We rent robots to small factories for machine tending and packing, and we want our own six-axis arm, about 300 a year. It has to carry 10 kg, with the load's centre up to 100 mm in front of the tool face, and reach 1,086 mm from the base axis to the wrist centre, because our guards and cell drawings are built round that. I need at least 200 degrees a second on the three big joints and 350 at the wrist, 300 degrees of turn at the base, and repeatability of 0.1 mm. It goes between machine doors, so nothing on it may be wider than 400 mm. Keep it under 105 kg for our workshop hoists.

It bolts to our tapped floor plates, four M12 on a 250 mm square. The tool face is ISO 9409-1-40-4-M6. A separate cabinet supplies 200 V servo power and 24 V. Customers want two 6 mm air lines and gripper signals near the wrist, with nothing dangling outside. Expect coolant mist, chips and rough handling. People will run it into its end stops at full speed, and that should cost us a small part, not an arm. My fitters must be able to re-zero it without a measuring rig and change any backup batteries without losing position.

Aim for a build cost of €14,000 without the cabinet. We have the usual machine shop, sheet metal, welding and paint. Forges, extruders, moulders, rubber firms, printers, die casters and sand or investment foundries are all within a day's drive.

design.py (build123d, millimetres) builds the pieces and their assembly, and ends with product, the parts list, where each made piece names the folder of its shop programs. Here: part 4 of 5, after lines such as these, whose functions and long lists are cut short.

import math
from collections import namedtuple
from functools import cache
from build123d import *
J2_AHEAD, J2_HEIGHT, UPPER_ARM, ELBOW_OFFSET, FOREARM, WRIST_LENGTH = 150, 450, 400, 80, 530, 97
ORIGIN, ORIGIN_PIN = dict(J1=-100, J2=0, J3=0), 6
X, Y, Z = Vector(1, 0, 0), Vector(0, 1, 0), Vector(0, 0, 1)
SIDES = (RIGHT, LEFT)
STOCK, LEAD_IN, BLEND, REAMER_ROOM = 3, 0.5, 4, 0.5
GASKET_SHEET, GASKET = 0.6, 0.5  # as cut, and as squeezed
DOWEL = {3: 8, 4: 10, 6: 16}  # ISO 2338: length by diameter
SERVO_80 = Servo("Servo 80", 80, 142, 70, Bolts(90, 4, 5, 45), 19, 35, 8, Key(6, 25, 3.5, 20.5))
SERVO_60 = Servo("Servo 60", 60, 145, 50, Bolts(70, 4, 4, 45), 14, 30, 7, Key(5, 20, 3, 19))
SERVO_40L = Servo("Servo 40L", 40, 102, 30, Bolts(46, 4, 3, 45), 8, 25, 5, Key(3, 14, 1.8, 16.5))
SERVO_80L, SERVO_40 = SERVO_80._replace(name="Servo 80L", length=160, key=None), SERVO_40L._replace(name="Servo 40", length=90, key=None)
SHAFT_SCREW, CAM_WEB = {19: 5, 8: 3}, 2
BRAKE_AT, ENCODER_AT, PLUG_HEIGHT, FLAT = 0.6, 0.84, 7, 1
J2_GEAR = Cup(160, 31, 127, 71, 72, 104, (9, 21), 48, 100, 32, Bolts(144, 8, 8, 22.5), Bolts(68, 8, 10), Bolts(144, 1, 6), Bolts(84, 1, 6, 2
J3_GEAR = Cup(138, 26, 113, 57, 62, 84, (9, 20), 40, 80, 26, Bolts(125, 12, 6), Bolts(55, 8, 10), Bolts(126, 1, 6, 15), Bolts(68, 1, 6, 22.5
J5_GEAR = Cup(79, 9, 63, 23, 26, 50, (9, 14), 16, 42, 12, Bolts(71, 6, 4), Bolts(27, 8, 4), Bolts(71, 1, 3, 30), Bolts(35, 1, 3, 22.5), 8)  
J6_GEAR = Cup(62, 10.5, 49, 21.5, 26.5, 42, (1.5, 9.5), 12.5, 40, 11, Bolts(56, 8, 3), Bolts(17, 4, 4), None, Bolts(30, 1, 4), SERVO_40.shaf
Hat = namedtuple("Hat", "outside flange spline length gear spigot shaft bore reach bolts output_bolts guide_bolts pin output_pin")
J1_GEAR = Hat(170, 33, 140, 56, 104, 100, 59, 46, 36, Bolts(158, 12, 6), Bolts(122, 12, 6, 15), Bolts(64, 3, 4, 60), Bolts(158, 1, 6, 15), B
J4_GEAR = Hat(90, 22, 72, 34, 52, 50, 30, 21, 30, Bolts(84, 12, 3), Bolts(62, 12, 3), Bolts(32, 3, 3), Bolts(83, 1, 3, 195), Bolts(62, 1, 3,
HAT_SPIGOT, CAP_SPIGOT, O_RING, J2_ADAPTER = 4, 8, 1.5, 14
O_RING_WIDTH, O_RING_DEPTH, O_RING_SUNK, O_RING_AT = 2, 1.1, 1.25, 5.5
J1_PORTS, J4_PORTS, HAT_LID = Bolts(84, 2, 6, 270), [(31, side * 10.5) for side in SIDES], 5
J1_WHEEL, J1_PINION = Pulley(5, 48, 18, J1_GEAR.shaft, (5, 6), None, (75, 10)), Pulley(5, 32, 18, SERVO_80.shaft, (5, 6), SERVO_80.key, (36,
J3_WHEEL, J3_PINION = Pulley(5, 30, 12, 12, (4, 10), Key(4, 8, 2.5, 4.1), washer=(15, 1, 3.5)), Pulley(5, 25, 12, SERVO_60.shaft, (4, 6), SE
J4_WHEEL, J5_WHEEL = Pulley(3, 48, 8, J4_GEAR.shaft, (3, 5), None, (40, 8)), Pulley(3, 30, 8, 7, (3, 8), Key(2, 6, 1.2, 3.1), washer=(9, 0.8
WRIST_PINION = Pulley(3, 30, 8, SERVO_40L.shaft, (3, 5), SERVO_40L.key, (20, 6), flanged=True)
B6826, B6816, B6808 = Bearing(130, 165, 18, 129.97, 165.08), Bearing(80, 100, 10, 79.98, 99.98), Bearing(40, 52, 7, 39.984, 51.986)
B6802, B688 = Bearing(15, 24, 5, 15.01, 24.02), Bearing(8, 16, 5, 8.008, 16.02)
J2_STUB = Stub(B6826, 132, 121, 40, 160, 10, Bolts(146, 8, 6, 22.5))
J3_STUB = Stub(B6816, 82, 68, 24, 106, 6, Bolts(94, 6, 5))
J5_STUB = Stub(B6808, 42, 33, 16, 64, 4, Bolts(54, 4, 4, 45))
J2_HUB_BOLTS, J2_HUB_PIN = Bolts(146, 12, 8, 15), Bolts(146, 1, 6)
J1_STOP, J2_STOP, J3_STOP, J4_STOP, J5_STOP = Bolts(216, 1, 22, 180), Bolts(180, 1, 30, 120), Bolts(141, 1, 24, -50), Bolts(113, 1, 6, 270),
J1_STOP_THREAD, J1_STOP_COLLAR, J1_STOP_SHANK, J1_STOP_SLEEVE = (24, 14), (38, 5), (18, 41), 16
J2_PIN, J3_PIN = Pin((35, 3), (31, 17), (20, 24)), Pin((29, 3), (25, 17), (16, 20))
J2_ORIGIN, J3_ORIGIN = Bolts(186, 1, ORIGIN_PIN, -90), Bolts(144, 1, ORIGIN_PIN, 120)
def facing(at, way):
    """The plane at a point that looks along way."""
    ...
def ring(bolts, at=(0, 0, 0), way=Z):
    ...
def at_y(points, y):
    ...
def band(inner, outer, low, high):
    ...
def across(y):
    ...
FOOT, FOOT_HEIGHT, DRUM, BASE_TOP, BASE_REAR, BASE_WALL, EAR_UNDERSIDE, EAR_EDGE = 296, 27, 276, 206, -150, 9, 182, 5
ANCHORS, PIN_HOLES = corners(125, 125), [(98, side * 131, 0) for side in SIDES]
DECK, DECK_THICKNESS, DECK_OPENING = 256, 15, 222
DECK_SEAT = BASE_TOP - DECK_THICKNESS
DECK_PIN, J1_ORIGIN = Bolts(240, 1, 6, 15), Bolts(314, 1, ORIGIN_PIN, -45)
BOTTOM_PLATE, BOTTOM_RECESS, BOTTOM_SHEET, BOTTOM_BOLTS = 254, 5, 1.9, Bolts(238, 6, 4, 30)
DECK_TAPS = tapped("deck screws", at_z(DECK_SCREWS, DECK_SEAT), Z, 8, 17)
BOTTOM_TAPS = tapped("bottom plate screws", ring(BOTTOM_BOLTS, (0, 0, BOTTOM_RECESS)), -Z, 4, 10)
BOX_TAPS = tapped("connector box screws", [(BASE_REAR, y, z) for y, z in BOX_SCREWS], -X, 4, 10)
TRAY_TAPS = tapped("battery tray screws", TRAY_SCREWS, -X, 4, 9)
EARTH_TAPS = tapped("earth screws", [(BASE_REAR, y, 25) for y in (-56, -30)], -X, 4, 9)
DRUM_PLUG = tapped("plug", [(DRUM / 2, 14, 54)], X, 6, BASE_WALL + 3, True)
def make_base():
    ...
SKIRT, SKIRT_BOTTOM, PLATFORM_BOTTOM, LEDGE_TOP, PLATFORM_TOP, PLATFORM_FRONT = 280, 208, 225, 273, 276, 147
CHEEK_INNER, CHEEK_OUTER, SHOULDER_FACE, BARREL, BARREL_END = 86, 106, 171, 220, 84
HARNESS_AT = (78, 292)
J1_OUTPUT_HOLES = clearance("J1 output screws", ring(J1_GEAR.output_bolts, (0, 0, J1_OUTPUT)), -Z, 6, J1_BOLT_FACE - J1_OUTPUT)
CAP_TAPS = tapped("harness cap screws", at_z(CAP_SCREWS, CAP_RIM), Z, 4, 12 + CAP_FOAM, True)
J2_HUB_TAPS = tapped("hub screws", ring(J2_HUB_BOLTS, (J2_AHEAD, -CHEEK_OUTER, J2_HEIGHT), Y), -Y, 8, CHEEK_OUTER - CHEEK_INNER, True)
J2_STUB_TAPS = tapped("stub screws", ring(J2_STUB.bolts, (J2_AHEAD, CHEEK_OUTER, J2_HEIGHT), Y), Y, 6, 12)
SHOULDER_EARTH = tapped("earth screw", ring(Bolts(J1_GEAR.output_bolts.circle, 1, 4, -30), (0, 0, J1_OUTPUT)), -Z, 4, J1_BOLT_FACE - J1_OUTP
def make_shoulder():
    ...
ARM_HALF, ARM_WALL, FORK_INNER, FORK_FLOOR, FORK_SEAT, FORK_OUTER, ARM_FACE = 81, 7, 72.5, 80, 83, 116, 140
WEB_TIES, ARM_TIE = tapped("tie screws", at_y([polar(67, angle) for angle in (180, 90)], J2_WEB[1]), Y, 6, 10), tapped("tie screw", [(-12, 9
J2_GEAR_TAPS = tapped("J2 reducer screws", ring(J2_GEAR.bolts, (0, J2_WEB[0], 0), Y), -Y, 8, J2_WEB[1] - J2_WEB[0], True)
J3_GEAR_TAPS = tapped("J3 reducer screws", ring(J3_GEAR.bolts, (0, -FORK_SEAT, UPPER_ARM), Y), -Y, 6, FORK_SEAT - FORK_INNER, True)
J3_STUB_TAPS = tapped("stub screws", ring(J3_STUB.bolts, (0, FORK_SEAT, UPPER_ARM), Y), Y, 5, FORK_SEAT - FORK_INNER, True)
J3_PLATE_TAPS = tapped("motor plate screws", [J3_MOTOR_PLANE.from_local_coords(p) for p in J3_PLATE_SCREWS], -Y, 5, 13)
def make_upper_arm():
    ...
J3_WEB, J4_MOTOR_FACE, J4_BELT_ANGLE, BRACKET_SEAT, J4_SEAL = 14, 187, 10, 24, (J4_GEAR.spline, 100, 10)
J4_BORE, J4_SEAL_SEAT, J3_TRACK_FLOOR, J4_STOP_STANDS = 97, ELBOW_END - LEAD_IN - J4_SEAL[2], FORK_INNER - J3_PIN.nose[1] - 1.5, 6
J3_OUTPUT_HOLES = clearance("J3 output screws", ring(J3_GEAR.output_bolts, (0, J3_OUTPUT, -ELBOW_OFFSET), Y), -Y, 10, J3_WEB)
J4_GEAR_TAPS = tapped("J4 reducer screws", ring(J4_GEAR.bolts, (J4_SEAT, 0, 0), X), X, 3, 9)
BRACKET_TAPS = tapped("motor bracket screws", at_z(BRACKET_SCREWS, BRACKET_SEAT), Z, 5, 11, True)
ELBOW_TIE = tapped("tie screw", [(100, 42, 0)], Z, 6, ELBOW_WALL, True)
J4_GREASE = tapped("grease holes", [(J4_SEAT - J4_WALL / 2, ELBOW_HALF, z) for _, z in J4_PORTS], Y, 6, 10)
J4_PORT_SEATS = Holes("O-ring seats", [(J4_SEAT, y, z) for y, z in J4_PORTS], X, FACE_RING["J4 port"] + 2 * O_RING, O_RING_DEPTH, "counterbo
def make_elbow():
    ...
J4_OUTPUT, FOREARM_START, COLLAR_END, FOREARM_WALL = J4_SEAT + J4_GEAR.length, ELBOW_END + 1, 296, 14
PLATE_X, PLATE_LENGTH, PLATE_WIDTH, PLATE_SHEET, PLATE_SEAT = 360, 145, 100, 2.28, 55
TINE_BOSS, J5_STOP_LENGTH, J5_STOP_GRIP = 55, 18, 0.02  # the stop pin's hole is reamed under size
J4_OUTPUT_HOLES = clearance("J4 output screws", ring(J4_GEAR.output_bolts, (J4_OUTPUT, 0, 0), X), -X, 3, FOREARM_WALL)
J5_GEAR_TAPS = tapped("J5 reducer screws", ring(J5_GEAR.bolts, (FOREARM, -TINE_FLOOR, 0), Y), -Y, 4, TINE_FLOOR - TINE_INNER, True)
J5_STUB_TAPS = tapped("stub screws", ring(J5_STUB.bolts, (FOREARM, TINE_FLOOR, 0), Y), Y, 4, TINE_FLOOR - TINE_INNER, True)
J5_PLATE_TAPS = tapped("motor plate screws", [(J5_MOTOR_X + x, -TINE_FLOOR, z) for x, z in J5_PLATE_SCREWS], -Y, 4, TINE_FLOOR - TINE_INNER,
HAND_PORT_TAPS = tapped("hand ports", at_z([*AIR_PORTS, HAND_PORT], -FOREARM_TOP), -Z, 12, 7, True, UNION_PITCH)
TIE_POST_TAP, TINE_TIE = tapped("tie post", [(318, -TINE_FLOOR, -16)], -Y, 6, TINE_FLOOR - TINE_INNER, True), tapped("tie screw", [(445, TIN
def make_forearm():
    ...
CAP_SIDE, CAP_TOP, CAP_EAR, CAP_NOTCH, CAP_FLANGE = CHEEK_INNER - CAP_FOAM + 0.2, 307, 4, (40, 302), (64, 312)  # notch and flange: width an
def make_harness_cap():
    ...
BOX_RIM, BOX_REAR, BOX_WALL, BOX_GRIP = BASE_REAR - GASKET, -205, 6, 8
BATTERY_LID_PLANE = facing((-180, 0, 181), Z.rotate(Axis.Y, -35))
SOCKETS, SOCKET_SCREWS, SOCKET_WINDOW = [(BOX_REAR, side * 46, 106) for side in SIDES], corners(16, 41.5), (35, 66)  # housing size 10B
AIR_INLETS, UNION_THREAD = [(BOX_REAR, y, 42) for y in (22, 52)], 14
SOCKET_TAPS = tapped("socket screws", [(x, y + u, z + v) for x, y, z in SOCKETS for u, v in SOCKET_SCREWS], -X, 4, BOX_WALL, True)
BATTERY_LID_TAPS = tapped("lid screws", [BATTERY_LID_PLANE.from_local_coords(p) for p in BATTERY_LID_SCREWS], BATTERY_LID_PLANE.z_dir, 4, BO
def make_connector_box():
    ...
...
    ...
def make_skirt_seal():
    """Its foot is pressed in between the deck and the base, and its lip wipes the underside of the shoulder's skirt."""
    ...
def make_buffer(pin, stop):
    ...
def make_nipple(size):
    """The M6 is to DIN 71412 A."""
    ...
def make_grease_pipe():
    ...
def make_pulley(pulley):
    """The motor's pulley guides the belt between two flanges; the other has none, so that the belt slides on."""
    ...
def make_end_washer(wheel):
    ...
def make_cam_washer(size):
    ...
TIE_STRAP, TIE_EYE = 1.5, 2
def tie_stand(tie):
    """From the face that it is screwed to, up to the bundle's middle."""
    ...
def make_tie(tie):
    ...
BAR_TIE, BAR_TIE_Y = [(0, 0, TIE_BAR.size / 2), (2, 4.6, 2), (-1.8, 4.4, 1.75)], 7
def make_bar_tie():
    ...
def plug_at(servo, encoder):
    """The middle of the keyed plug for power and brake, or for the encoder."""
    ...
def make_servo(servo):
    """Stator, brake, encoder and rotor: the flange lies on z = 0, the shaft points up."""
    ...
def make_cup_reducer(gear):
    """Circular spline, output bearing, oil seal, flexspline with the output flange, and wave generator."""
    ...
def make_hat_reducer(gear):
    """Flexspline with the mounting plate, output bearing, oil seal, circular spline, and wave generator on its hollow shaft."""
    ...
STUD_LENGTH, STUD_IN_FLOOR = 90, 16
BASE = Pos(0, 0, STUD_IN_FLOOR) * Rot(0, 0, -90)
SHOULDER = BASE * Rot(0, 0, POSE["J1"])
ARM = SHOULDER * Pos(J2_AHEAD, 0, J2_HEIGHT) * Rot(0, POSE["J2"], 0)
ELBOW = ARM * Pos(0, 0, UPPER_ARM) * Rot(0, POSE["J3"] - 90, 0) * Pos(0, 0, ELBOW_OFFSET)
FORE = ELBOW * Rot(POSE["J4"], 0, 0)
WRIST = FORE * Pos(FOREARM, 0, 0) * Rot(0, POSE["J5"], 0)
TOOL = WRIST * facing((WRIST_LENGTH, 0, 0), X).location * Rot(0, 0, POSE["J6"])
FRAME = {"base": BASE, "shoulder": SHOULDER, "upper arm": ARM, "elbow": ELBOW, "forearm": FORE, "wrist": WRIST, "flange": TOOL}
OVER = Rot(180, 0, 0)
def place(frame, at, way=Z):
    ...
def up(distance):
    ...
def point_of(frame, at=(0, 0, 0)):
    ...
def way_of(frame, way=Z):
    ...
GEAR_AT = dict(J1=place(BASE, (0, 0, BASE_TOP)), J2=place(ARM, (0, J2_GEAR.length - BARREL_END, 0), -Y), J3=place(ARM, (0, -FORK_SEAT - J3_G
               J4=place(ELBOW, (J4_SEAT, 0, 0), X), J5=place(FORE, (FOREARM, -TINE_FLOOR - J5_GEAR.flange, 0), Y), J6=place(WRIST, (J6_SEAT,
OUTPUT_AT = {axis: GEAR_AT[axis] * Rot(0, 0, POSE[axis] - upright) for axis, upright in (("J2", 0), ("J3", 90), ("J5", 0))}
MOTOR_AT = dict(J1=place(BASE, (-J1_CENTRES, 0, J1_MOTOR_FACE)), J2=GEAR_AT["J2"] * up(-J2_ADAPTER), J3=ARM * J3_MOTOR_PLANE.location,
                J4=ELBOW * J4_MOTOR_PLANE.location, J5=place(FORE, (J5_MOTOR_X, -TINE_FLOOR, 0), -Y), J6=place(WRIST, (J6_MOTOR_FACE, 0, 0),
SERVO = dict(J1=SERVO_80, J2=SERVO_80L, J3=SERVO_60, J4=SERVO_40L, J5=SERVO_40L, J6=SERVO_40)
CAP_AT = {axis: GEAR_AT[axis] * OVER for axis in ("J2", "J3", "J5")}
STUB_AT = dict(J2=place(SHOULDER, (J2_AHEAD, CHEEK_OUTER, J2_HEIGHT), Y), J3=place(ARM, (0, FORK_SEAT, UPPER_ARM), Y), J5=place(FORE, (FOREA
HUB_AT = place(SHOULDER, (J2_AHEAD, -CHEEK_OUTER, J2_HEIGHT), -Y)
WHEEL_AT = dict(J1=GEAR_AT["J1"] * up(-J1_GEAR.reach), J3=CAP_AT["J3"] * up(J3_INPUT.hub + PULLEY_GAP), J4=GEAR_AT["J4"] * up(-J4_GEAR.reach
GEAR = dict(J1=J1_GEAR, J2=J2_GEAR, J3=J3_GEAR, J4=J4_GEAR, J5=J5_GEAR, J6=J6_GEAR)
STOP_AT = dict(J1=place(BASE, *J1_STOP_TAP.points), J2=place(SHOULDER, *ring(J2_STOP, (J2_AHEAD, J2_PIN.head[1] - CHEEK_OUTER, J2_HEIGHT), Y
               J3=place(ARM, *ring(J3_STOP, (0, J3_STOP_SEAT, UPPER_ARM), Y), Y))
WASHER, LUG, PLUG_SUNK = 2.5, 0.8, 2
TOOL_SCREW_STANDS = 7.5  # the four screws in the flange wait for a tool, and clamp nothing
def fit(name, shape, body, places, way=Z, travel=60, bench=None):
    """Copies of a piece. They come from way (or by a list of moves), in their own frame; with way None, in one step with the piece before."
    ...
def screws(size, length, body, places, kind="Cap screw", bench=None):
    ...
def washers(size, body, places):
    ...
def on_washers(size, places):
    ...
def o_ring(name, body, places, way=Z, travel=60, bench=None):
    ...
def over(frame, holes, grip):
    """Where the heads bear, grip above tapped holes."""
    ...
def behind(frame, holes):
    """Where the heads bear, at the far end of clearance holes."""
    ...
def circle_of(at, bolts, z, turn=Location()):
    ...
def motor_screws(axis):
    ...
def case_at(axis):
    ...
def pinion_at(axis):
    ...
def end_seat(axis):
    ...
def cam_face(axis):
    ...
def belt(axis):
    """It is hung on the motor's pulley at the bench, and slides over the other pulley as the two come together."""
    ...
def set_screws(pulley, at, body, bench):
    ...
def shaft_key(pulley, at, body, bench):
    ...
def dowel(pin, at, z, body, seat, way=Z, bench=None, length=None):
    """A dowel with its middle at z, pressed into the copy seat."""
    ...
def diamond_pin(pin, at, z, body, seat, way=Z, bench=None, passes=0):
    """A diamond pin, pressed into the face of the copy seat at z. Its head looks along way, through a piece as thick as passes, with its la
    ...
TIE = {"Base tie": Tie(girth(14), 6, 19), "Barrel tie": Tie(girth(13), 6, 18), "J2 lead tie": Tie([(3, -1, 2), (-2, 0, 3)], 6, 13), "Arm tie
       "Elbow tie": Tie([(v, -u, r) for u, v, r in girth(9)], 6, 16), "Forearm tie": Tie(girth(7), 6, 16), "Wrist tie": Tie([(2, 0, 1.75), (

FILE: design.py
# body, seat of the screw, the way that it looks, and the way that the bundle runs
TIE_SEAT = {"Base tie": ("base", (*CLINCH_AT, BOTTOM_RECESS + CLINCH_BODY[1]), Z, -X), "Barrel tie": ("upper arm", WEB_TIES.points[0], Y, Z),
            "J2 lead tie": ("upper arm", WEB_TIES.points[1], Y, X), "Arm tie": ("upper arm", *ARM_TIE.points, Y, Z),
            "Elbow tie": ("elbow", *ELBOW_TIE.points, Z, X), "Forearm tie": ("forearm", Vector(*TIE_POST_TAP.points) + Y * (TIE_POST_TAP.depth + POST_LENGTH), Y, X),
            "Wrist tie": ("forearm", *TINE_TIE.points, Y, X)}


def tied(name):
    """The bundle's station in a tie."""
    body, seat, normal, way = TIE_SEAT[name]
    return body, Vector(seat) + normal * tie_stand(TIE[name]) - normal.cross(way) * TIE[name].eye, way, normal.cross(way)


def tie(name, way=Y, bench=None):
    body, at, run, width = tied(name)
    return fit(name, make_tie(TIE[name]), body, FRAME[body] * Plane(at, x_dir=width, z_dir=run).location, way, 80, bench)


def tie_screw(name, bench=None):
    body, seat, normal, _ = TIE_SEAT[name]
    return screws(TIE[name].size, 8, body, place(FRAME[body], seat, normal) * up(TIE_EYE), "Button screw", bench)


# Stations of the bundle, run by run: body, point, direction, and the direction of its width.
TRUNK = dict(
    J1=[("base", (-125, 57, 76), X, Z), ("base", (-20, 66, 48), (3, 0, -1.5), (0, 1, 1)), ("base", (50, 68, 22), (8, 0, -1), Y), ("base", (84, 34, 18), -Y, X), tied("Base tie"),
        ("base", (0, 0, 57), Z, -Y), ("shoulder", (0, 0, 260), Z, -Y), ("shoulder", (32, 0, 291), X, -Y)],
    loop=[("shoulder", (78, 48, 292), Y, X), ("shoulder", (78, 108, 292), Y, X), ("shoulder", (62, 140, 328), (-1, 0.3, 3), (2, 1, 0)), ("shoulder", (56, 141, 366), Z, Y),
          ("shoulder", (82, 141, 392), X, Y), ("shoulder", (107, 141, 369), (1, 0, -4), Y), ("shoulder", (134, 141, 345), X, (0, 2, -1))],
    J2=[("upper arm", (0, 139, -76), (0, -1, 8), (3, 1, 0)), ("upper arm", (0, 108, -48.3), -Y, X), ("upper arm", (0, 66, -48.3), -Y, X), ("upper arm", (-31, 35, -49), -X, -Y),
        ("upper arm", (-70, 32, -36), (-1, 0, 1), (1, -1.4, 1)), tied("Barrel tie")],
    J3=[("upper arm", (-58, 56, 146), (1, 0.5, 8), X), ("upper arm", (-50, 78, 196), (0.2, 1, 1.2), X), tied("Arm tie"), ("upper arm", (-6, 116, 370), (1, 0, 4), X), ("upper arm", (0, 86, 400), -Y, (2, 0, 0.5)),
        ("elbow", (0, 50, -80), -Y, X), ("elbow", (42, 18, -36), (2, 0, 3), (3, 1, -2)), (*tied("Elbow tie")[:3], -Z)],
    J4=[("elbow", (182, 0, 0), X, -Z), ("forearm", (276, 0, 0), X, -Z), tied("Forearm tie")])


def station(body, at, way):
    return [body, point_of(FRAME[body], at), way_of(FRAME[body], way)]


def lane(line, last):
    """One line's stations in the bundle, to the end of a run."""
    out, (wide, high, _) = [], LANE[line]
    for run in list(TRUNK)[:list(TRUNK).index(last) + 1]:
        for body, at, way, width in TRUNK[run]:
            normal = Vector(way).cross(Vector(width)).normalized()
            out.append(station(body, Vector(at) + normal.cross(Vector(way)).normalized() * wide + normal * high, way))
    return out


def pin(encoder, k):
    """Where a cable leaves the back of the power or the signal socket."""
    x, y, z = SOCKETS[encoder]
    return station("base", (x + 12, y + (7 if k % 2 else -7), z - 28 + 6.5 * (k // 2)), X)


def plug(axis, body, encoder, way):
    """A cable's end in a motor's plug; way is in the motor's frame."""
    reach = abs(way.X) * PLUG_HEIGHT / 2 + abs(way.Y) * 0.11 * SERVO[axis].square + abs(way.Z) * 6
    return [body, point_of(case_at(axis), plug_at(SERVO[axis], encoder) - way * reach), way_of(case_at(axis), way)]


def cable(diameter, *through, finish="black rubber"):
    return {"d": diameter, "finish": finish, "through": list(through)}


def j2_lead(encoder):
    """Its station in the tie over the drum."""
    body, at, way, width = tied("J2 lead tie")
    wide, high, _ = TIE["J2 lead tie"].loop[not encoder]
    return station(body, at + width * wide + Y * high, way)


def wrist_lead(side):
    """Along the left tine, through the J5 stub's bush, and up beside the J6 motor to the tie bar."""
    body, at, way, _ = tied("Wrist tie")
    grip = facing(*ring(TIE_BAR, (0, BAR_TIE_Y, 0), Y), Y).from_local_coords(BAR_TIE[side][:2])
    return [station(body, (346, 34, side * 12), (1, 4, 0)), station(body, (372, 59, side * 10), X), station(body, at + Z * side * 2, way), station(body, (512, 63, side * 4), X),
            station(body, (FOREARM, 43, side * 2.2), -Y), station("wrist", (grip.X - 4, 25, 17), (1, -1, 4)), station("wrist", grip, -Y)]


CELL_PLUGS, BOARD_PLUG = [(x, 10) for x in (-12, 0, 12)], (0, -14)


def board_end(at):
    return station("base", BOARD_PLANE.from_local_coords((*at, BOARD_THICKNESS)), X)


if __name__ == "__main__":
    gears = {axis: (make_hat_reducer if isinstance(gear, Hat) else make_cup_reducer)(gear) for axis, gear in GEAR.items()}
    s80, s80l, s60, s40l, s40 = (make_servo(servo) for servo in (SERVO_80, SERVO_80L, SERVO_60, SERVO_40L, SERVO_40))
    rings = {size: make_bearing(size) for size in (B6826, B6816, B6808, B6802, B688)}
    shoulder_gasket, arm_gasket, forearm_gasket, air_union, post = make_shoulder_cover_gasket(), make_arm_cover_gasket(), make_forearm_cover_gasket(), make_union(4), make_post()
    j1_ports = circle_of(GEAR_AT["J1"], J1_PORTS, J1_GEAR.length + HAT_SPIGOT)
    origin_plug = make_ring((0, -6), (ORIGIN_PIN / 2 + 0.1, -6), (ORIGIN_PIN / 2 + 0.1, 0), (5, 0), (5, 2), (0, 2))
    washer, nut, lock_nut, lug = make_ring(*band(6.5, 12, 0, WASHER)), make_nut(10.8), make_nut(6), make_ring(*band(2.15, 4, 0, LUG))
    assembly = Compound(children=[
        *fit("Base", make_base(), "base", BASE),  # Base
        *fit("Bottom plate", make_bottom_plate(), "base", BASE * up(BOTTOM_RECESS - BOTTOM_SHEET), bench="bottom"),  # Bottom plate
        *fit("Clinch nut", make_ring((3, -CLINCH_SHANK[1]), (CLINCH_SHANK[0] / 2, -CLINCH_SHANK[1]), (CLINCH_SHANK[0] / 2, 0), *band(3, CLINCH_BODY[0] / 2, 0, CLINCH_BODY[1])[1:]),
             "base", place(BASE, (*CLINCH_AT, BOTTOM_RECESS)), bench="bottom"),  # Clinch nut
        *tie("Base tie", bench="bottom"),  # Base tie
        *tie_screw("Base tie", "bottom"),  # Button screw M6x8
        *screws(4, 10, "base", over(BASE, BOTTOM_TAPS, BOTTOM_SHEET), "Button screw"),  # Button screw M4x10
        *screws(6, 6, "base", over(BASE, DRUM_PLUG, -PLUG_SUNK), "Set screw"),  # Set screw M6x6

        *fit("J1 deck", make_j1_deck(), "base", BASE, bench="J1 drive"),  # J1 deck
        *diamond_pin(J1_GEAR.pin, GEAR_AT["J1"], 0, "base", "J1 deck-1", bench="J1 drive"),  # Diamond pin 6x16
        *fit("J1 flexspline", gears["J1"][0], "base", GEAR_AT["J1"], bench="J1 reducer"),  # J1 flexspline
        *fit("J1 output bearing", gears["J1"][1], "base", GEAR_AT["J1"], None, bench="J1 reducer"),  # J1 output bearing
        *fit("J1 oil seal", gears["J1"][2], "base", GEAR_AT["J1"], None, bench="J1 reducer"),  # J1 oil seal
        *fit("J1 circular spline", gears["J1"][3], "shoulder", GEAR_AT["J1"], None, bench="J1 reducer"),  # J1 circular spline
        *fit("J1 wave generator", gears["J1"][4], "J1 input", GEAR_AT["J1"], None, bench="J1 reducer"),  # J1 wave generator
        *fit("J1 pulley", make_pulley(J1_WHEEL), "J1 input", WHEEL_AT["J1"], -Z, bench="J1 reducer"),  # J1 pulley
        *set_screws(J1_WHEEL, WHEEL_AT["J1"], "J1 input", "J1 reducer"),  # Set screw M5x6
        *diamond_pin(J1_GEAR.output_pin, GEAR_AT["J1"], J1_GEAR.length, "shoulder", "J1 circular spline-1", bench="J1 reducer"),  # Diamond pin 6x16
        *screws(6, 45, "base", over(BASE, J1_GEAR_TAPS, J1_GEAR.flange), bench="J1 drive"),  # Cap screw M6x45
        *fit("Grease nipple M6", make_nipple(6), "shoulder", j1_ports[0], bench="J1 drive"),  # Grease nipple M6
        *screws(6, 6, "shoulder", j1_ports[1], "Set screw", "J1 drive"),  # Set screw M6x6
        *fit("J1 guide tube", make_j1_guide_tube(), "shoulder", GEAR_AT["J1"] * up(J1_GEAR.length + HAT_SPIGOT), Z, 110, "J1 drive"),  # J1 guide tube
        *screws(4, 8, "shoulder", circle_of(GEAR_AT["J1"], J1_GEAR.guide_bolts, J1_GEAR.length + HAT_SPIGOT + GUIDE_FLANGE), bench="J1 drive"),  # Cap screw M4x8
        *fit("Motor post", post, "base", over(BASE, POST_TAPS, -DECK_THICKNESS - POST_LENGTH), -Z, bench="J1 drive"),  # Motor post
        *fit("J1 stop pin", make_j1_stop_pin(), "base", STOP_AT["J1"], bench="J1 drive"),  # J1 stop pin
        *fit("J1 buffer", make_ring(*band(J1_STOP_SHANK[0] / 2 - 0.1, J1_STOP.size / 2, -J1_STOP_SLEEVE, 0)), "base", STOP_AT["J1"] * up(J1_STOP_SHANK[1]), bench="J1 drive"),  # J1 buffer
        *fit("J1 motor plate", make_j1_motor_plate(), "base", MOTOR_AT["J1"], bench="J1 motor"),  # J1 motor plate
        *fit("Servo 80 stator", s80[0], "base", case_at("J1"), -Z, bench="J1 motor"),  # Servo 80 stator
        *fit("Servo 80 brake", s80[1], "base", case_at("J1"), None, bench="J1 motor"),  # Servo 80 brake
        *fit("Servo 80 encoder", s80[2], "base", case_at("J1"), None, bench="J1 motor"),  # Servo 80 encoder
        *fit("Servo 80 rotor", s80[3], "J1 rotor", MOTOR_AT["J1"], None, bench="J1 motor"),  # Servo 80 rotor
        *screws(5, 14, "base", motor_screws("J1"), bench="J1 motor"),  # Cap screw M5x14
        *shaft_key(J1_PINION, MOTOR_AT["J1"], "J1 rotor", "J1 motor"),  # Key 6x6x25
        *fit("J1 motor pulley", make_pulley(J1_PINION), "J1 rotor", pinion_at("J1"), -Z, bench="J1 motor"),  # J1 motor pulley
        *set_screws(J1_PINION, pinion_at("J1"), "J1 rotor", "J1 motor"),  # Set screw M5x6
        *belt("J1"),  # J1 belt
        *screws(6, 16, "base", [MOTOR_AT["J1"] * Pos(*at) * OVER for at in J1_POSTS], bench="J1 drive"),  # Cap screw M6x16
        *dowel(DECK_PIN, BASE, DECK_SEAT, "base", "Base-1"),  # Dowel 6x16
        *screws(8, 30, "base", over(BASE, DECK_TAPS, DECK_THICKNESS)),  # Cap screw M8x30
        *fit("J1 skirt seal", make_skirt_seal(), "base", BASE, Z, 90),  # J1 skirt seal

        *fit("Shoulder", make_shoulder(), "shoulder", SHOULDER, Z, 80),  # Shoulder
        *screws(6, 25, "shoulder", behind(SHOULDER, J1_OUTPUT_HOLES)),  # Cap screw M6x25
        *fit("Earth lug", lug, "shoulder", behind(SHOULDER, SHOULDER_EARTH)),  # Earth lug
        *screws(4, 8, "shoulder", behind(SHOULDER, SHOULDER_EARTH)[0] * up(LUG)),  # Cap screw M4x8
        *fit("Shoulder bush", make_shoulder_bush(), "shoulder", place(SHOULDER, *at_y([HARNESS_AT], CHEEK_OUTER - 1 - SHOULDER_BUSH.thickness), Y)),  # Shoulder bush
        *fit("Harness cap collar", make_harness_cap_collar(), "shoulder", place(SHOULDER, (HARNESS_AT[0], CHEEK_INNER, 0), -Y), [Z * 5, Y * 300]),  # Harness cap collar
        *fit("Harness cap gasket", make_harness_cap_gasket(), "shoulder", SHOULDER * up(PLATFORM_TOP), Z, 300),  # Harness cap gasket
        *fit("Harness cap", make_harness_cap(), "shoulder", SHOULDER, Z, 300),  # Harness cap
        *screws(4, 12, "shoulder", over(SHOULDER, CAP_TAPS, CAP_EAR)),  # Cap screw M4x12

        *fit("Upper arm", make_upper_arm(), "upper arm", ARM, bench="upper arm"),  # Upper arm
        *tie("Barrel tie", [Y * 5, X * 60, Y * 90], "upper arm"),  # Barrel tie
        *tie_screw("Barrel tie", "upper arm"),  # Button screw M6x8
        *tie("J2 lead tie", [Y * 5, X * 60, Y * 90], "upper arm"),  # J2 lead tie
        *tie_screw("J2 lead tie", "upper arm"),  # Button screw M6x8
        *tie("Arm tie", bench="upper arm"),  # Arm tie
        *tie_screw("Arm tie", "upper arm"),  # Button screw M6x8
        *fit("Origin plug", origin_plug, "upper arm", place(ARM, *ring(J3_ORIGIN, (0, FORK_FLOOR, UPPER_ARM), Y), Y), bench="upper arm"),  # Origin plug
        *diamond_pin(J2_GEAR.pin, GEAR_AT["J2"], -J2_ADAPTER, "upper arm", "Upper arm-1", bench="upper arm", passes=J2_ADAPTER),  # Diamond pin 6x30
        *dowel(J3_GEAR.pin, GEAR_AT["J3"], J3_GEAR.flange, "upper arm", "Upper arm-1", -Z, "upper arm"),  # Dowel 6x16
        *fit("Bearing 6826 outer ring", rings[B6826][1], "upper arm", STUB_AT["J2"] * up(-J2_STUB.length), bench="upper arm"),  # Bearing 6826 outer ring
        *fit("Bearing 6826 inner ring", rings[B6826][0], "shoulder", STUB_AT["J2"] * up(-J2_STUB.length), None, bench="upper arm"),  # Bearing 6826 inner ring
        *fit("J2 adapter", make_j2_adapter(), "upper arm", CAP_AT["J2"], -Z, 110, "upper arm"),  # J2 adapter
        *o_ring("J2", "upper arm", GEAR_AT["J2"] * up(O_RING_AT), Z, 90, "upper arm"),  # J2 O-ring
        *fit("J2 circular spline", gears["J2"][0], "upper arm", GEAR_AT["J2"], Z, 90, bench="upper arm"),  # J2 circular spline
        *fit("J2 output bearing", gears["J2"][1], "upper arm", GEAR_AT["J2"], None, bench="upper arm"),  # J2 output bearing
        *fit("J2 oil seal", gears["J2"][2], "upper arm", GEAR_AT["J2"], None, bench="upper arm"),  # J2 oil seal
        *fit("J2 flexspline", gears["J2"][3], "shoulder", OUTPUT_AT["J2"], None, bench="upper arm"),  # J2 flexspline
        *fit("J2 wave generator", gears["J2"][4], "J2 rotor", GEAR_AT["J2"], None, bench="upper arm"),  # J2 wave generator
        *screws(8, 60, "upper arm", over(ARM, J2_GEAR_TAPS, J2_GEAR.flange + J2_ADAPTER), bench="upper arm"),  # Cap screw M8x60
        *fit("J2 stub", make_j2_stub(), "shoulder", STUB_AT["J2"]),  # J2 stub
        *screws(6, 20, "shoulder", over(SHOULDER, J2_STUB_TAPS, J2_STUB.flange)),  # Cap screw M6x20
        *fit("Grease pipe", make_grease_pipe(), "upper arm", over(CAP_AT["J2"], J2_GREASE[0], 0), Z, 130),  # Grease pipe
        *fit("Grease nipple M6", make_nipple(6), "upper arm", over(CAP_AT["J2"], J2_GREASE[0], GREASE_PIPE)),  # Grease nipple M6
        *o_ring("J2 motor", "upper arm", CAP_AT["J2"] * up(J2_ADAPTER - O_RING_DEPTH / 2), Z, 170),  # J2 motor O-ring
        *fit("Harness drum", make_harness_drum(), "upper arm", ARM, Y, 170),  # Harness drum

        *screws(4, 10, "upper arm", circle_of(CAP_AT["J2"], DRUM_BOLTS, J2_ADAPTER + DRUM_EAR)),  # Cap screw M4x10
        *fit("Servo 80L stator", s80l[0], "upper arm", case_at("J2"), -Z, 170),  # Servo 80L stator
        *fit("Servo 80L brake", s80l[1], "upper arm", case_at("J2"), None),  # Servo 80L brake
        *fit("Servo 80L encoder", s80l[2], "upper arm", case_at("J2"), None),  # Servo 80L encoder
        *fit("Servo 80L rotor", s80l[3], "J2 rotor", MOTOR_AT["J2"], None),  # Servo 80L rotor
        *screws(5, 16, "upper arm", motor_screws("J2")),  # Cap screw M5x16
        *screws(5, 12, "J2 rotor", GEAR_AT["J2"] * up(J2_GEAR.tip + CAM_WEB)),  # Cap screw M5x12
        *fit("J2 stop pin", make_j2_stop_pin(), "shoulder", STOP_AT["J2"], bench="J2 stop"),  # J2 stop pin
        *fit("J2 buffer", make_buffer(J2_PIN, J2_STOP), "shoulder", STOP_AT["J2"], -Z, bench="J2 stop"),  # J2 buffer
        *fit("Origin plug", origin_plug, "shoulder", place(SHOULDER, *ring(J2_ORIGIN, (J2_AHEAD, -CHEEK_OUTER, J2_HEIGHT), Y), -Y)),  # Origin plug
        *fit("J2 hub", make_j2_hub(), "shoulder", HUB_AT, bench="J2 hub"),  # J2 hub
        *o_ring("J2 hub", "shoulder", HUB_AT * up(HUB_RING_AT), -Z, bench="J2 hub"),  # J2 hub O-ring
        *diamond_pin(J2_GEAR.output_pin, HUB_AT, BARREL_END - CHEEK_OUTER, "shoulder", "J2 hub-1", -Z, "J2 hub"),  # Diamond pin 6x16
        *dowel(J2_HUB_PIN, HUB_AT, 0, "shoulder", "J2 hub-1"),  # Dowel 6x16
        *screws(8, 25, "shoulder", over(SHOULDER, J2_HUB_TAPS, J2_STUB.flange)),  # Cap screw M8x25
        *screws(10, 30, "shoulder", circle_of(HUB_AT, J2_GEAR.output_bolts, BARREL_END - CHEEK_OUTER + HUB_WEB)),  # Cap screw M10x30
        *screws(HUB_PLUG, 12, "shoulder", HUB_AT * up(BARREL_END - CHEEK_OUTER + HUB_WEB), "Set screw"),  # Set screw M12x12

        *fit("Elbow", make_elbow(), "elbow", ELBOW, bench="elbow"),  # Elbow
        *tie("Elbow tie", bench="elbow"),  # Elbow tie
        *tie_screw("Elbow tie", "elbow"),  # Button screw M6x8
        *diamond_pin(J3_GEAR.output_pin, OUTPUT_AT["J3"], J3_GEAR.length, "elbow", "Elbow-1", -Z, "elbow"),  # Diamond pin 6x16
        *fit("Bearing 6816 outer ring", rings[B6816][1], "elbow", STUB_AT["J3"] * up(-J3_STUB.length), bench="elbow"),  # Bearing 6816 outer ring
        *fit("Bearing 6816 inner ring", rings[B6816][0], "upper arm", STUB_AT["J3"] * up(-J3_STUB.length), None, bench="elbow"),  # Bearing 6816 inner ring
        *fit("J3 circular spline", gears["J3"][0], "upper arm", GEAR_AT["J3"], -Z, 80),  # J3 circular spline
        *fit("J3 output bearing", gears["J3"][1], "upper arm", GEAR_AT["J3"], None),  # J3 output bearing
        *fit("J3 oil seal", gears["J3"][2], "upper arm", GEAR_AT["J3"], None),  # J3 oil seal
        *fit("J3 flexspline", gears["J3"][3], "elbow", OUTPUT_AT["J3"], None),  # J3 flexspline
        *fit("J3 input cap", make_j3_input_cap(), "upper arm", CAP_AT["J3"], bench="J3 input"),  # J3 input cap
        *fit("J3 lip seal", make_lip_seal(B6802.bore, *J3_INPUT.seal), "upper arm", CAP_AT["J3"] * up(J3_INPUT.hub - B6802.width - 0.3), bench="J3 input"),  # J3 lip seal
        *o_ring("J3", "upper arm", CAP_AT["J3"] * up(-O_RING_AT), -Z, bench="J3 input"),  # J3 O-ring
        *fit("Grease nipple", make_nipple(4), "upper arm", over(CAP_AT["J3"], CAP_GREASE[J3_INPUT][0], 0), bench="J3 input"),  # Grease nipple
        *screws(4, 4, "upper arm", over(CAP_AT["J3"], CAP_DRAIN[J3_INPUT][0], 0), "Set screw", "J3 input"),  # Set screw M4x4
        *fit("J3 input shaft", make_j3_input_shaft(), "J3 input", CAP_AT["J3"], bench="J3 shaft"),  # J3 input shaft
        *fit("J3 wave generator", gears["J3"][4], "J3 input", GEAR_AT["J3"], bench="J3 shaft"),  # J3 wave generator
        *fit("Bearing 6802 inner ring", rings[B6802][0], "J3 input", CAP_AT["J3"] * up(-CAP_SPIGOT), bench="J3 shaft"),  # Bearing 6802 inner ring
        *fit("Bearing 6802 outer ring", rings[B6802][1], "upper arm", CAP_AT["J3"] * up(-CAP_SPIGOT), None, bench="J3 shaft"),  # Bearing 6802 outer ring
        *fit("J3 cam washer", make_cam_washer(J3_INPUT), "J3 input", cam_face("J3"), bench="J3 shaft"),  # J3 cam washer
        *screws(*J3_INPUT.cam_screw, "J3 input", cam_face("J3") * up(J3_INPUT.cam_washer[1]), "Cap screw with thread lock", "J3 shaft"),  # Cap screw with thread lock M5x12
        *fit("Bearing 6802 inner ring", rings[B6802][0], "J3 input", CAP_AT["J3"] * up(J3_INPUT.hub - B6802.width), bench="J3 input"),  # Bearing 6802 inner ring
        *fit("Bearing 6802 outer ring", rings[B6802][1], "upper arm", CAP_AT["J3"] * up(J3_INPUT.hub - B6802.width), None, bench="J3 input"),  # Bearing 6802 outer ring
        *shaft_key(J3_WHEEL, WHEEL_AT["J3"], "J3 input", "J3 input"),  # Key 4x4x8
        *fit("J3 pulley", make_pulley(J3_WHEEL), "J3 input", WHEEL_AT["J3"], bench="J3 input"),  # J3 pulley
        *fit("J3 end washer", make_end_washer(J3_WHEEL), "J3 input", end_seat("J3"), bench="J3 input"),  # J3 end washer
        *screws(*J3_WHEEL.screw, "J3 input", end_seat("J3") * up(J3_WHEEL.washer[1]), "Button screw", "J3 input"),  # Button screw M4x10
        *screws(6, 40, "upper arm", over(ARM, J3_GEAR_TAPS, J3_GEAR.flange + J3_INPUT.flange)),  # Cap screw M6x40
        *screws(10, 30, "elbow", behind(ELBOW, J3_OUTPUT_HOLES)),  # Cap screw M10x30
        *fit("J3 grease cap", make_ring(*band(0, J3_GEAR.centre / 2 + 0.1, -6.5, 0)), "elbow", GEAR_AT["J3"] * up(J3_GEAR.length), Z, 200),  # J3 grease cap
        *fit("J3 stub", make_j3_stub(), "upper arm", STUB_AT["J3"], Z, 70),  # J3 stub
        *screws(5, 16, "upper arm", over(ARM, J3_STUB_TAPS, J3_STUB.flange)),  # Cap screw M5x16
        *fit("Stop pin", make_stop_pin(), "upper arm", STOP_AT["J3"], bench="J3 stop"),  # Stop pin
        *fit("Stop buffer", make_buffer(J3_PIN, J3_STOP), "upper arm", STOP_AT["J3"], -Z, bench="J3 stop"),  # Stop buffer
        *fit("Elbow bush", make_elbow_bush(), "upper arm", place(ARM, (0, FORK_SEAT + J3_STUB.flange - 1, UPPER_ARM), -Y), -Z),  # Elbow bush
        *fit("J3 motor plate", make_j3_motor_plate(), "upper arm", MOTOR_AT["J3"], bench="J3 motor"),  # J3 motor plate
        *fit("Servo 60 stator", s60[0], "upper arm", case_at("J3"), -Z, bench="J3 motor"),  # Servo 60 stator
        *fit("Servo 60 brake", s60[1], "upper arm", case_at("J3"), None, bench="J3 motor"),  # Servo 60 brake
        *fit("Servo 60 encoder", s60[2], "upper arm", case_at("J3"), None, bench="J3 motor"),  # Servo 60 encoder
        *fit("Servo 60 rotor", s60[3], "J3 rotor", MOTOR_AT["J3"], None, bench="J3 motor"),  # Servo 60 rotor
        *screws(4, 12, "upper arm", motor_screws("J3"), bench="J3 motor"),  # Cap screw M4x12
        *shaft_key(J3_PINION, MOTOR_AT["J3"], "J3 rotor", "J3 motor"),  # Key 5x5x20
        *fit("J3 motor pulley", make_pulley(J3_PINION), "J3 rotor", pinion_at("J3"), -Z, bench="J3 motor"),  # J3 motor pulley
        *set_screws(J3_PINION, pinion_at("J3"), "J3 rotor", "J3 motor"),  # Set screw M4x6
        *belt("J3"),  # J3 belt
        *screws(5, 16, "upper arm", over(ARM, J3_PLATE_TAPS, J3_MOTOR_PLATE.thickness)),  # Cap screw M5x16

        *fit("J4 motor plate", make_j4_motor_plate(), "elbow", MOTOR_AT["J4"], bench="J4 motor"),  # J4 motor plate
        *fit("Servo 40L stator", s40l[0], "elbow", case_at("J4"), -Z, bench="J4 motor"),  # Servo 40L stator
        *fit("Servo 40L brake", s40l[1], "elbow", case_at("J4"), None, bench="J4 motor"),  # Servo 40L brake
        *fit("Servo 40L encoder", s40l[2], "elbow", case_at("J4"), None, bench="J4 motor"),  # Servo 40L encoder
        *fit("Servo 40L rotor", s40l[3], "J4 rotor", MOTOR_AT["J4"], None, bench="J4 motor"),  # Servo 40L rotor
        *screws(3, 8, "elbow", motor_screws("J4"), bench="J4 motor"),  # Cap screw M3x8
        *shaft_key(WRIST_PINION, MOTOR_AT["J4"], "J4 rotor", "J4 motor"),  # Key 3x3x14
        *fit("Wrist motor pulley", make_pulley(WRIST_PINION), "J4 rotor", pinion_at("J4"), -Z, bench="J4 motor"),  # Wrist motor pulley
        *set_screws(WRIST_PINION, pinion_at("J4"), "J4 rotor", "J4 motor"),  # Set screw M3x5
        *belt("J4"),  # J4 belt
        *fit("J4 bracket", make_j4_bracket(), "elbow", ELBOW, [X * 0.5, Z * 80], bench="J4 motor"),  # J4 bracket
        *screws(4, 8, "elbow", over(ELBOW, J4_PLATE_TAPS, J4_MOTOR_PLATE.thickness), bench="J4 motor"),  # Cap screw M4x8
        *fit("J4 grommet", make_ring((9, -2), (14, -2), (14, 0), (BRACKET_EYE / 2, 0), (BRACKET_EYE / 2, BRACKET_SHEET), (12.8, BRACKET_SHEET), (11.5, 5), (9, 5)),
             "elbow", place(ELBOW, (BRACKET_FACE, 0, 0), X), -Z, bench="J4 motor"),  # J4 grommet
        *screws(5, 12, "elbow", over(ELBOW, BRACKET_TAPS, BRACKET_SHEET)),  # Cap screw M5x12
        *diamond_pin(J4_GEAR.pin, GEAR_AT["J4"], 0, "elbow", "Elbow-1"),  # Diamond pin 3x8
        *o_ring("J4 port", "elbow", over(ELBOW, J4_PORT_SEATS, -O_RING_DEPTH / 2)),  # J4 port O-ring
        *fit("J4 flexspline", gears["J4"][0], "elbow", GEAR_AT["J4"], bench="J4 reducer"),  # J4 flexspline
        *fit("J4 output bearing", gears["J4"][1], "elbow", GEAR_AT["J4"], None, bench="J4 reducer"),  # J4 output bearing
        *fit("J4 oil seal", gears["J4"][2], "elbow", GEAR_AT["J4"], None, bench="J4 reducer"),  # J4 oil seal
        *fit("J4 circular spline", gears["J4"][3], "forearm", GEAR_AT["J4"], None, bench="J4 reducer"),  # J4 circular spline
        *fit("J4 wave generator", gears["J4"][4], "J4 input", GEAR_AT["J4"], None, bench="J4 reducer"),  # J4 wave generator
        *fit("J4 pulley", make_pulley(J4_WHEEL), "J4 input", WHEEL_AT["J4"], -Z, bench="J4 reducer"),  # J4 pulley
        *set_screws(J4_WHEEL, WHEEL_AT["J4"], "J4 input", "J4 reducer"),  # Set screw M3x5
        *fit("J4 guide tube", make_j4_guide_tube(), "forearm", GEAR_AT["J4"] * up(J4_GEAR.length + HAT_SPIGOT), Z, 80, "J4 reducer"),  # J4 guide tube
        *screws(3, 8, "forearm", circle_of(GEAR_AT["J4"], J4_GEAR.guide_bolts, J4_GEAR.length + HAT_SPIGOT + GUIDE_FLANGE), bench="J4 reducer"),  # Cap screw M3x8
        *screws(3, 30, "elbow", over(ELBOW, J4_GEAR_TAPS, J4_GEAR.flange)),  # Cap screw M3x30
        *fit("J4 lip seal", make_lip_seal(*J4_SEAL), "elbow", place(ELBOW, (J4_SEAL_SEAT + J4_SEAL[2], 0, 0), X)),  # J4 lip seal
        *fit("Grease nipple M6", make_nipple(6), "elbow", over(ELBOW, J4_GREASE, 0)[0]),  # Grease nipple M6
        *screws(6, 6, "elbow", over(ELBOW, J4_GREASE, -PLUG_SUNK)[1], "Set screw"),  # Set screw M6x6

        *fit("Forearm", make_forearm(), "forearm", FORE, bench="forearm"),  # Forearm
        *diamond_pin(J4_GEAR.output_pin, GEAR_AT["J4"], J4_GEAR.length, "forearm", "Forearm-1", -Z, "forearm"),  # Diamond pin 3x8
        *dowel(J4_STOP, place(FORE, (FOREARM_START - J4_STOP_STANDS, 0, 0), X), DOWEL[J4_STOP.size] / 2, "forearm", "Forearm-1", -Z, "forearm"),  # Dowel 6x16
        *diamond_pin(J5_GEAR.pin, GEAR_AT["J5"], J5_GEAR.flange, "forearm", "Forearm-1", -Z, "forearm"),  # Diamond pin 3x8
        *washers(3, "forearm", behind(FORE, J4_OUTPUT_HOLES)),  # Washer M3
        *screws(3, 20, "forearm", on_washers(3, behind(FORE, J4_OUTPUT_HOLES))),  # Cap screw M3x20
        *fit("Air union", air_union, "forearm", over(FORE, HAND_PORT_TAPS, 0)[:2]),  # Air union
        *fit("Hand socket", make_union(8), "forearm", over(FORE, HAND_PORT_TAPS, 0)[2]),  # Hand socket
        *fit("Lock nut", lock_nut, "forearm", behind(FORE, HAND_PORT_TAPS)[:2], Z, 130),  # Lock nut
        *fit("Motor post", post, "forearm", over(FORE, TIE_POST_TAP, -TIE_POST_TAP.depth - POST_LENGTH), [Z * -25, Y * 100]),  # Motor post
        *tie("Forearm tie", [Y * 5, X * -100]),  # Forearm tie
        *tie_screw("Forearm tie"),  # Button screw M6x8
        *tie("Wrist tie"),  # Wrist tie
        *tie_screw("Wrist tie"),  # Button screw M4x8
        *fit("Wrist housing", make_wrist_housing(), "wrist", WRIST, bench="wrist"),  # Wrist housing
        *diamond_pin(J5_GEAR.output_pin, OUTPUT_AT["J5"], J5_GEAR.length, "wrist", "Wrist housing-1", -Z, "wrist"),  # Diamond pin 3x8
        *dowel(TIE_BAR, place(WRIST, (0, LEAD_IN - WRIST_HALF, 0), Y), TIE_BAR_LENGTH / 2, "wrist", "Wrist housing-1", -Z, "wrist", TIE_BAR_LENGTH),  # Dowel 6x60
        *fit("J6 lead tie", make_bar_tie(), "wrist", place(WRIST, *ring(TIE_BAR, (0, BAR_TIE_Y, 0), Y), Y), [Z * 18, X * -70], bench="wrist"),  # J6 lead tie
        *fit("Bearing 6808 outer ring", rings[B6808][1], "wrist", STUB_AT["J5"] * up(-J5_STUB.length), bench="wrist"),  # Bearing 6808 outer ring
        *fit("Bearing 6808 inner ring", rings[B6808][0], "forearm", STUB_AT["J5"] * up(-J5_STUB.length), None, bench="wrist"),  # Bearing 6808 inner ring
        *fit("Wrist gasket", make_wrist_gasket(), "wrist", WRIST, Y, 100, "wrist"),  # Wrist gasket
        *fit("Wrist cover", make_wrist_cover(), "wrist", WRIST, -X, 110, "wrist"),  # Wrist cover
        *[copy for side in SIDES for copy in screws(3, 6, "wrist", over(WRIST, TAB_TAPS[side], WRIST_SHEET), "Button screw", "wrist")],  # Button screw M3x6
        *fit("Grease nipple", make_nipple(4), "wrist", over(WRIST, GREASE_TAPS[1], WRIST_SHEET), bench="wrist"),  # Grease nipple
        *screws(4, 6, "wrist", over(WRIST, GREASE_TAPS[-1], WRIST_SHEET), "Button screw", "wrist"),  # Button screw M4x6
        *fit("J5 circular spline", gears["J5"][0], "forearm", GEAR_AT["J5"], bench="J5 reducer"),  # J5 circular spline
        *fit("J5 output bearing", gears["J5"][1], "forearm", GEAR_AT["J5"], None, bench="J5 reducer"),  # J5 output bearing
        *fit("J5 oil seal", gears["J5"][2], "forearm", GEAR_AT["J5"], None, bench="J5 reducer"),  # J5 oil seal
        *fit("J5 flexspline", gears["J5"][3], "wrist", OUTPUT_AT["J5"], None, bench="J5 reducer"),  # J5 flexspline
        *fit("J5 grease cap", make_ring(*band(0, J5_GEAR.centre / 2 + 0.1, -4, 0)), "wrist", GEAR_AT["J5"] * up(J5_GEAR.length - 0.2), bench="J5 reducer"),  # J5 grease cap
        *fit("J5 input cap", make_j5_input_cap(), "forearm", CAP_AT["J5"], bench="J5 input"),  # J5 input cap
        *fit("J5 lip seal", make_lip_seal(B688.bore, *J5_INPUT.seal), "forearm", CAP_AT["J5"] * up(J5_INPUT.hub - B688.width - 0.3), bench="J5 input"),  # J5 lip seal
        *o_ring("J5", "forearm", CAP_AT["J5"] * up(-O_RING_AT), -Z, bench="J5 input"),  # J5 O-ring
        *fit("Grease nipple", make_nipple(4), "forearm", over(CAP_AT["J5"], CAP_GREASE[J5_INPUT][0], 0), bench="J5 input"),  # Grease nipple
        *screws(4, 4, "forearm", over(CAP_AT["J5"], CAP_DRAIN[J5_INPUT][0], 0), "Set screw", "J5 input"),  # Set screw M4x4
        *fit("J5 input shaft", make_j5_input_shaft(), "J5 input", CAP_AT["J5"], bench="J5 shaft"),  # J5 input shaft
        *fit("J5 wave generator", gears["J5"][4], "J5 input", GEAR_AT["J5"], bench="J5 shaft"),  # J5 wave generator
        *fit("Bearing 688 inner ring", rings[B688][0], "J5 input", CAP_AT["J5"] * up(-CAP_SPIGOT), bench="J5 shaft"),  # Bearing 688 inner ring
        *fit("Bearing 688 outer ring", rings[B688][1], "forearm", CAP_AT["J5"] * up(-CAP_SPIGOT), None, bench="J5 shaft"),  # Bearing 688 outer ring
        *fit("J5 cam washer", make_cam_washer(J5_INPUT), "J5 input", cam_face("J5"), bench="J5 shaft"),  # J5 cam washer
        *screws(*J5_INPUT.cam_screw, "J5 input", cam_face("J5") * up(J5_INPUT.cam_washer[1]), "Cap screw with thread lock", "J5 shaft"),  # Cap screw with thread lock M3x8
        *fit("Bearing 688 inner ring", rings[B688][0], "J5 input", CAP_AT["J5"] * up(J5_INPUT.hub - B688.width), bench="J5 input"),  # Bearing 688 inner ring
        *fit("Bearing 688 outer ring", rings[B688][1], "forearm", CAP_AT["J5"] * up(J5_INPUT.hub - B688.width), None, bench="J5 input"),  # Bearing 688 outer ring
        *shaft_key(J5_WHEEL, WHEEL_AT["J5"], "J5 input", "J5 input"),  # Key 2x2x6
        *fit("J5 pulley", make_pulley(J5_WHEEL), "J5 input", WHEEL_AT["J5"], bench="J5 input"),  # J5 pulley
        *fit("J5 end washer", make_end_washer(J5_WHEEL), "J5 input", end_seat("J5"), bench="J5 input"),  # J5 end washer
        *screws(*J5_WHEEL.screw, "J5 input", end_seat("J5") * up(J5_WHEEL.washer[1]), "Button screw", "J5 input"),  # Button screw M3x8
        *screws(4, 18, "forearm", over(FORE, J5_GEAR_TAPS, J5_GEAR.flange + J5_INPUT.flange)),  # Cap screw M4x18
        *washers(4, "wrist", behind(WRIST, J5_OUTPUT_HOLES)),  # Washer M4
        *screws(4, 14, "wrist", on_washers(4, behind(WRIST, J5_OUTPUT_HOLES))),  # Cap screw M4x14
        *fit("J5 stub", make_j5_stub(), "forearm", STUB_AT["J5"]),  # J5 stub
        *screws(4, 10, "forearm", over(FORE, J5_STUB_TAPS, J5_STUB.flange)),  # Cap screw M4x10
        *fit("Wrist bush", make_wrist_bush(), "forearm", STUB_AT["J5"] * up(J5_STUB.flange - 1 - WRIST_BUSH.thickness)),  # Wrist bush
        *dowel(J5_STOP, place(FORE, (FOREARM, TINE_BOSS - 0.5, 0), Y), -J5_STOP_LENGTH / 2, "forearm", "Forearm-1", length=J5_STOP_LENGTH),  # Dowel 8x18
        *fit("J5 motor plate", make_j5_motor_plate(), "forearm", MOTOR_AT["J5"], bench="J5 motor"),  # J5 motor plate
        *fit("Servo 40L stator", s40l[0], "forearm", case_at("J5"), -Z, bench="J5 motor"),  # Servo 40L stator
        *fit("Servo 40L brake", s40l[1], "forearm", case_at("J5"), None, bench="J5 motor"),  # Servo 40L brake
        *fit("Servo 40L encoder", s40l[2], "forearm", case_at("J5"), None, bench="J5 motor"),  # Servo 40L encoder
        *fit("Servo 40L rotor", s40l[3], "J5 rotor", MOTOR_AT["J5"], None, bench="J5 motor"),  # Servo 40L rotor
        *screws(3, 8, "forearm", motor_screws("J5"), bench="J5 motor"),  # Cap screw M3x8
        *shaft_key(WRIST_PINION, MOTOR_AT["J5"], "J5 rotor", "J5 motor"),  # Key 3x3x14
        *fit("Wrist motor pulley", make_pulley(WRIST_PINION), "J5 rotor", pinion_at("J5"), -Z, bench="J5 motor"),  # Wrist motor pulley
        *set_screws(WRIST_PINION, pinion_at("J5"), "J5 rotor", "J5 motor"),  # Set screw M3x5
        *belt("J5"),  # J5 belt
        *screws(4, 10, "forearm", over(FORE, J5_PLATE_TAPS, J5_MOTOR_PLATE.thickness)),  # Cap screw M4x10

        *fit("Wrist nose", make_wrist_nose(), "wrist", WRIST, bench="J6 drive"),  # Wrist nose
        *o_ring("J6 nose", "wrist", place(WRIST, (NOSE_START - 0.4 * O_RING, 0, 0), -X), bench="J6 drive"),  # J6 nose O-ring
        *o_ring("J6", "wrist", MOTOR_AT["J6"] * up(0.4 * O_RING), -Z, bench="J6 drive"),  # J6 O-ring
        *o_ring("J6 motor", "wrist", MOTOR_AT["J6"] * up(O_RING_DEPTH / 2), -Z, bench="J6 drive"),  # J6 motor O-ring
        *o_ring("J6 seat", "wrist", GEAR_AT["J6"] * up(O_RING_DEPTH / 2), bench="J6 drive"),  # J6 seat O-ring
        *fit("J6 circular spline", gears["J6"][0], "wrist", GEAR_AT["J6"], Z, 90, bench="J6 drive"),  # J6 circular spline
        *fit("J6 output bearing", gears["J6"][1], "wrist", GEAR_AT["J6"], None, bench="J6 drive"),  # J6 output bearing
        *fit("J6 oil seal", gears["J6"][2], "wrist", GEAR_AT["J6"], None, bench="J6 drive"),  # J6 oil seal
        *fit("J6 flexspline", gears["J6"][3], "flange", GEAR_AT["J6"], None, bench="J6 drive"),  # J6 flexspline
        *fit("J6 wave generator", gears["J6"][4], "J6 rotor", GEAR_AT["J6"], None, bench="J6 drive"),  # J6 wave generator
        *screws(3, 18, "wrist", over(WRIST, J6_GEAR_TAPS, J6_GEAR.flange), bench="J6 drive"),  # Cap screw M3x18
        *fit("Servo 40 stator", s40[0], "wrist", case_at("J6"), -Z, bench="J6 drive"),  # Servo 40 stator
        *fit("Servo 40 brake", s40[1], "wrist", case_at("J6"), None, bench="J6 drive"),  # Servo 40 brake
        *fit("Servo 40 encoder", s40[2], "wrist", case_at("J6"), None, bench="J6 drive"),  # Servo 40 encoder
        *fit("Servo 40 rotor", s40[3], "J6 rotor", MOTOR_AT["J6"], None, bench="J6 drive"),  # Servo 40 rotor
        *screws(3, 10, "wrist", motor_screws("J6"), bench="J6 drive"),  # Cap screw M3x10
        *screws(3, 8, "J6 rotor", GEAR_AT["J6"] * up(J6_GEAR.tip + CAM_WEB), bench="J6 drive"),  # Cap screw M3x8
        *fit("J6 grease cap", make_ring(*band(0, J6_GEAR.centre / 2 + 0.1, -4, 0)), "flange", GEAR_AT["J6"] * up(J6_GEAR.length - 0.2), bench="J6 drive"),  # J6 grease cap
        *screws(4, 16, "wrist", over(WRIST, NOSE_TAPS, NOSE_PLATE)),  # Cap screw M4x16
        *fit("Tool flange", make_tool_flange(), "flange", TOOL, bench="tool flange"),  # Tool flange
        *diamond_pin(J6_GEAR.output_pin, TOOL, FLANGE_BACK, "flange", "Tool flange-1", -Z, "tool flange"),  # Diamond pin 4x10
        *screws(4, 12, "flange", circle_of(TOOL, J6_GEAR.output_bolts, FLANGE_BACK + FLANGE_GRIP)),  # Cap screw M4x12
        *screws(6, 16, "flange", circle_of(TOOL, FLANGE_BOLTS, TOOL_SCREW_STANDS)),  # Cap screw M6x16

        *fit("Earth lug", lug, "base", over(BASE, EARTH_TAPS, 0)),  # Earth lug
        *screws(4, 8, "base", over(BASE, EARTH_TAPS, LUG)),  # Cap screw M4x8
        *fit("Battery tray", make_battery_tray(), "base", BASE, -X),  # Battery tray
        *screws(4, 10, "base", over(BASE, TRAY_TAPS, TRAY_WALL)),  # Cap screw M4x10

        *fit("Cell pad", make_ring(*band(0, CELL[0] / 2, 0, FOAM_SHEET)), "base", [place(BASE, (*at, CELL_FLOOR - FOAM)) for at in CELLS], Z, 90),  # Cell pad
        *fit("Battery board", make_battery_board(), "base", BASE * BOARD_PLANE.location),  # Battery board
        *screws(2.9, 9.5, "base", [BASE * BOARD_PLANE.location * Pos(*at, BOARD_THICKNESS) for at in BOARD_SCREWS], "Tapping screw"),  # Tapping screw 2.9x9.5
        *fit("Box gasket", make_box_gasket(), "base", BASE * Plane.YZ.offset(BOX_RIM).location, -Z),  # Box gasket
        *fit("Connector box", make_connector_box(), "base", BASE, bench="box"),  # Connector box
        *fit("Air union", air_union, "base", [place(BASE, at, -X) for at in AIR_INLETS], bench="box"),  # Air union
        *fit("Lock nut", lock_nut, "base", [place(BASE, at, X) * up(BOX_WALL) for at in AIR_INLETS], bench="box"),  # Lock nut
        *screws(4, 16, "base", over(BASE, BOX_TAPS, GASKET + BOX_GRIP)),  # Cap screw M4x16
        *fit("Socket", make_socket(), "base", [place(BASE, at, -X) for at in SOCKETS]),  # Socket
        *screws(4, 10, "base", over(BASE, SOCKET_TAPS, 4)),  # Cap screw M4x10
        *fit("Backup cell", make_ring(*band(0, CELL[0] / 2, 0, CELL[1])), "base", [place(BASE, (*at, CELL_FLOOR)) for at in CELLS], Z, 90),  # Backup cell
        *fit("Battery lid gasket", make_battery_lid_gasket(), "base", BASE * BATTERY_LID_PLANE.location),  # Battery lid gasket
        *fit("Battery lid", make_battery_lid(), "base", BASE * BATTERY_LID_PLANE.location * up(GASKET)),  # Battery lid
        *screws(4, 8, "base", over(BASE, BATTERY_LID_TAPS, GASKET + PLATE_SHEET)),  # Cap screw M4x8
        *fit("Cable hood", make_hood(), "base", [place(BASE, at, -X) for at in SOCKETS]),  # Cable hood

        *fit("Anchor stud", make_screw("ROD", 12, STUD_LENGTH), "base", [place(BASE, (*at, STUD_LENGTH - STUD_IN_FLOOR)) for at in ANCHORS], -Z, 80),  # Anchor stud
        *[copy for x, y in ANCHORS for copy in fit("Anchor washer", washer, "base", place(BASE, (x, y, FOOT_HEIGHT)), [Z * 60, Y * y])],  # Anchor washer
        *[copy for x, y in ANCHORS for copy in fit("Anchor nut", nut, "base", place(BASE, (x, y, FOOT_HEIGHT + WASHER)), [Z * 60, Y * y])],  # Anchor nut

        *[copy for side in SIDES for copy in fit("Shoulder cover gasket", shoulder_gasket, "shoulder", SHOULDER * across(side * (CHEEK_OUTER + GASKET / 2) + GASKET / 2).location, -Z * side)],  # Shoulder cover gasket
        *fit("Right shoulder cover", make_right_shoulder_cover(), "shoulder", SHOULDER, -Y, 100),  # Right shoulder cover
        *fit("Left shoulder cover", make_left_shoulder_cover(), "shoulder", SHOULDER, Y, 100),  # Left shoulder cover
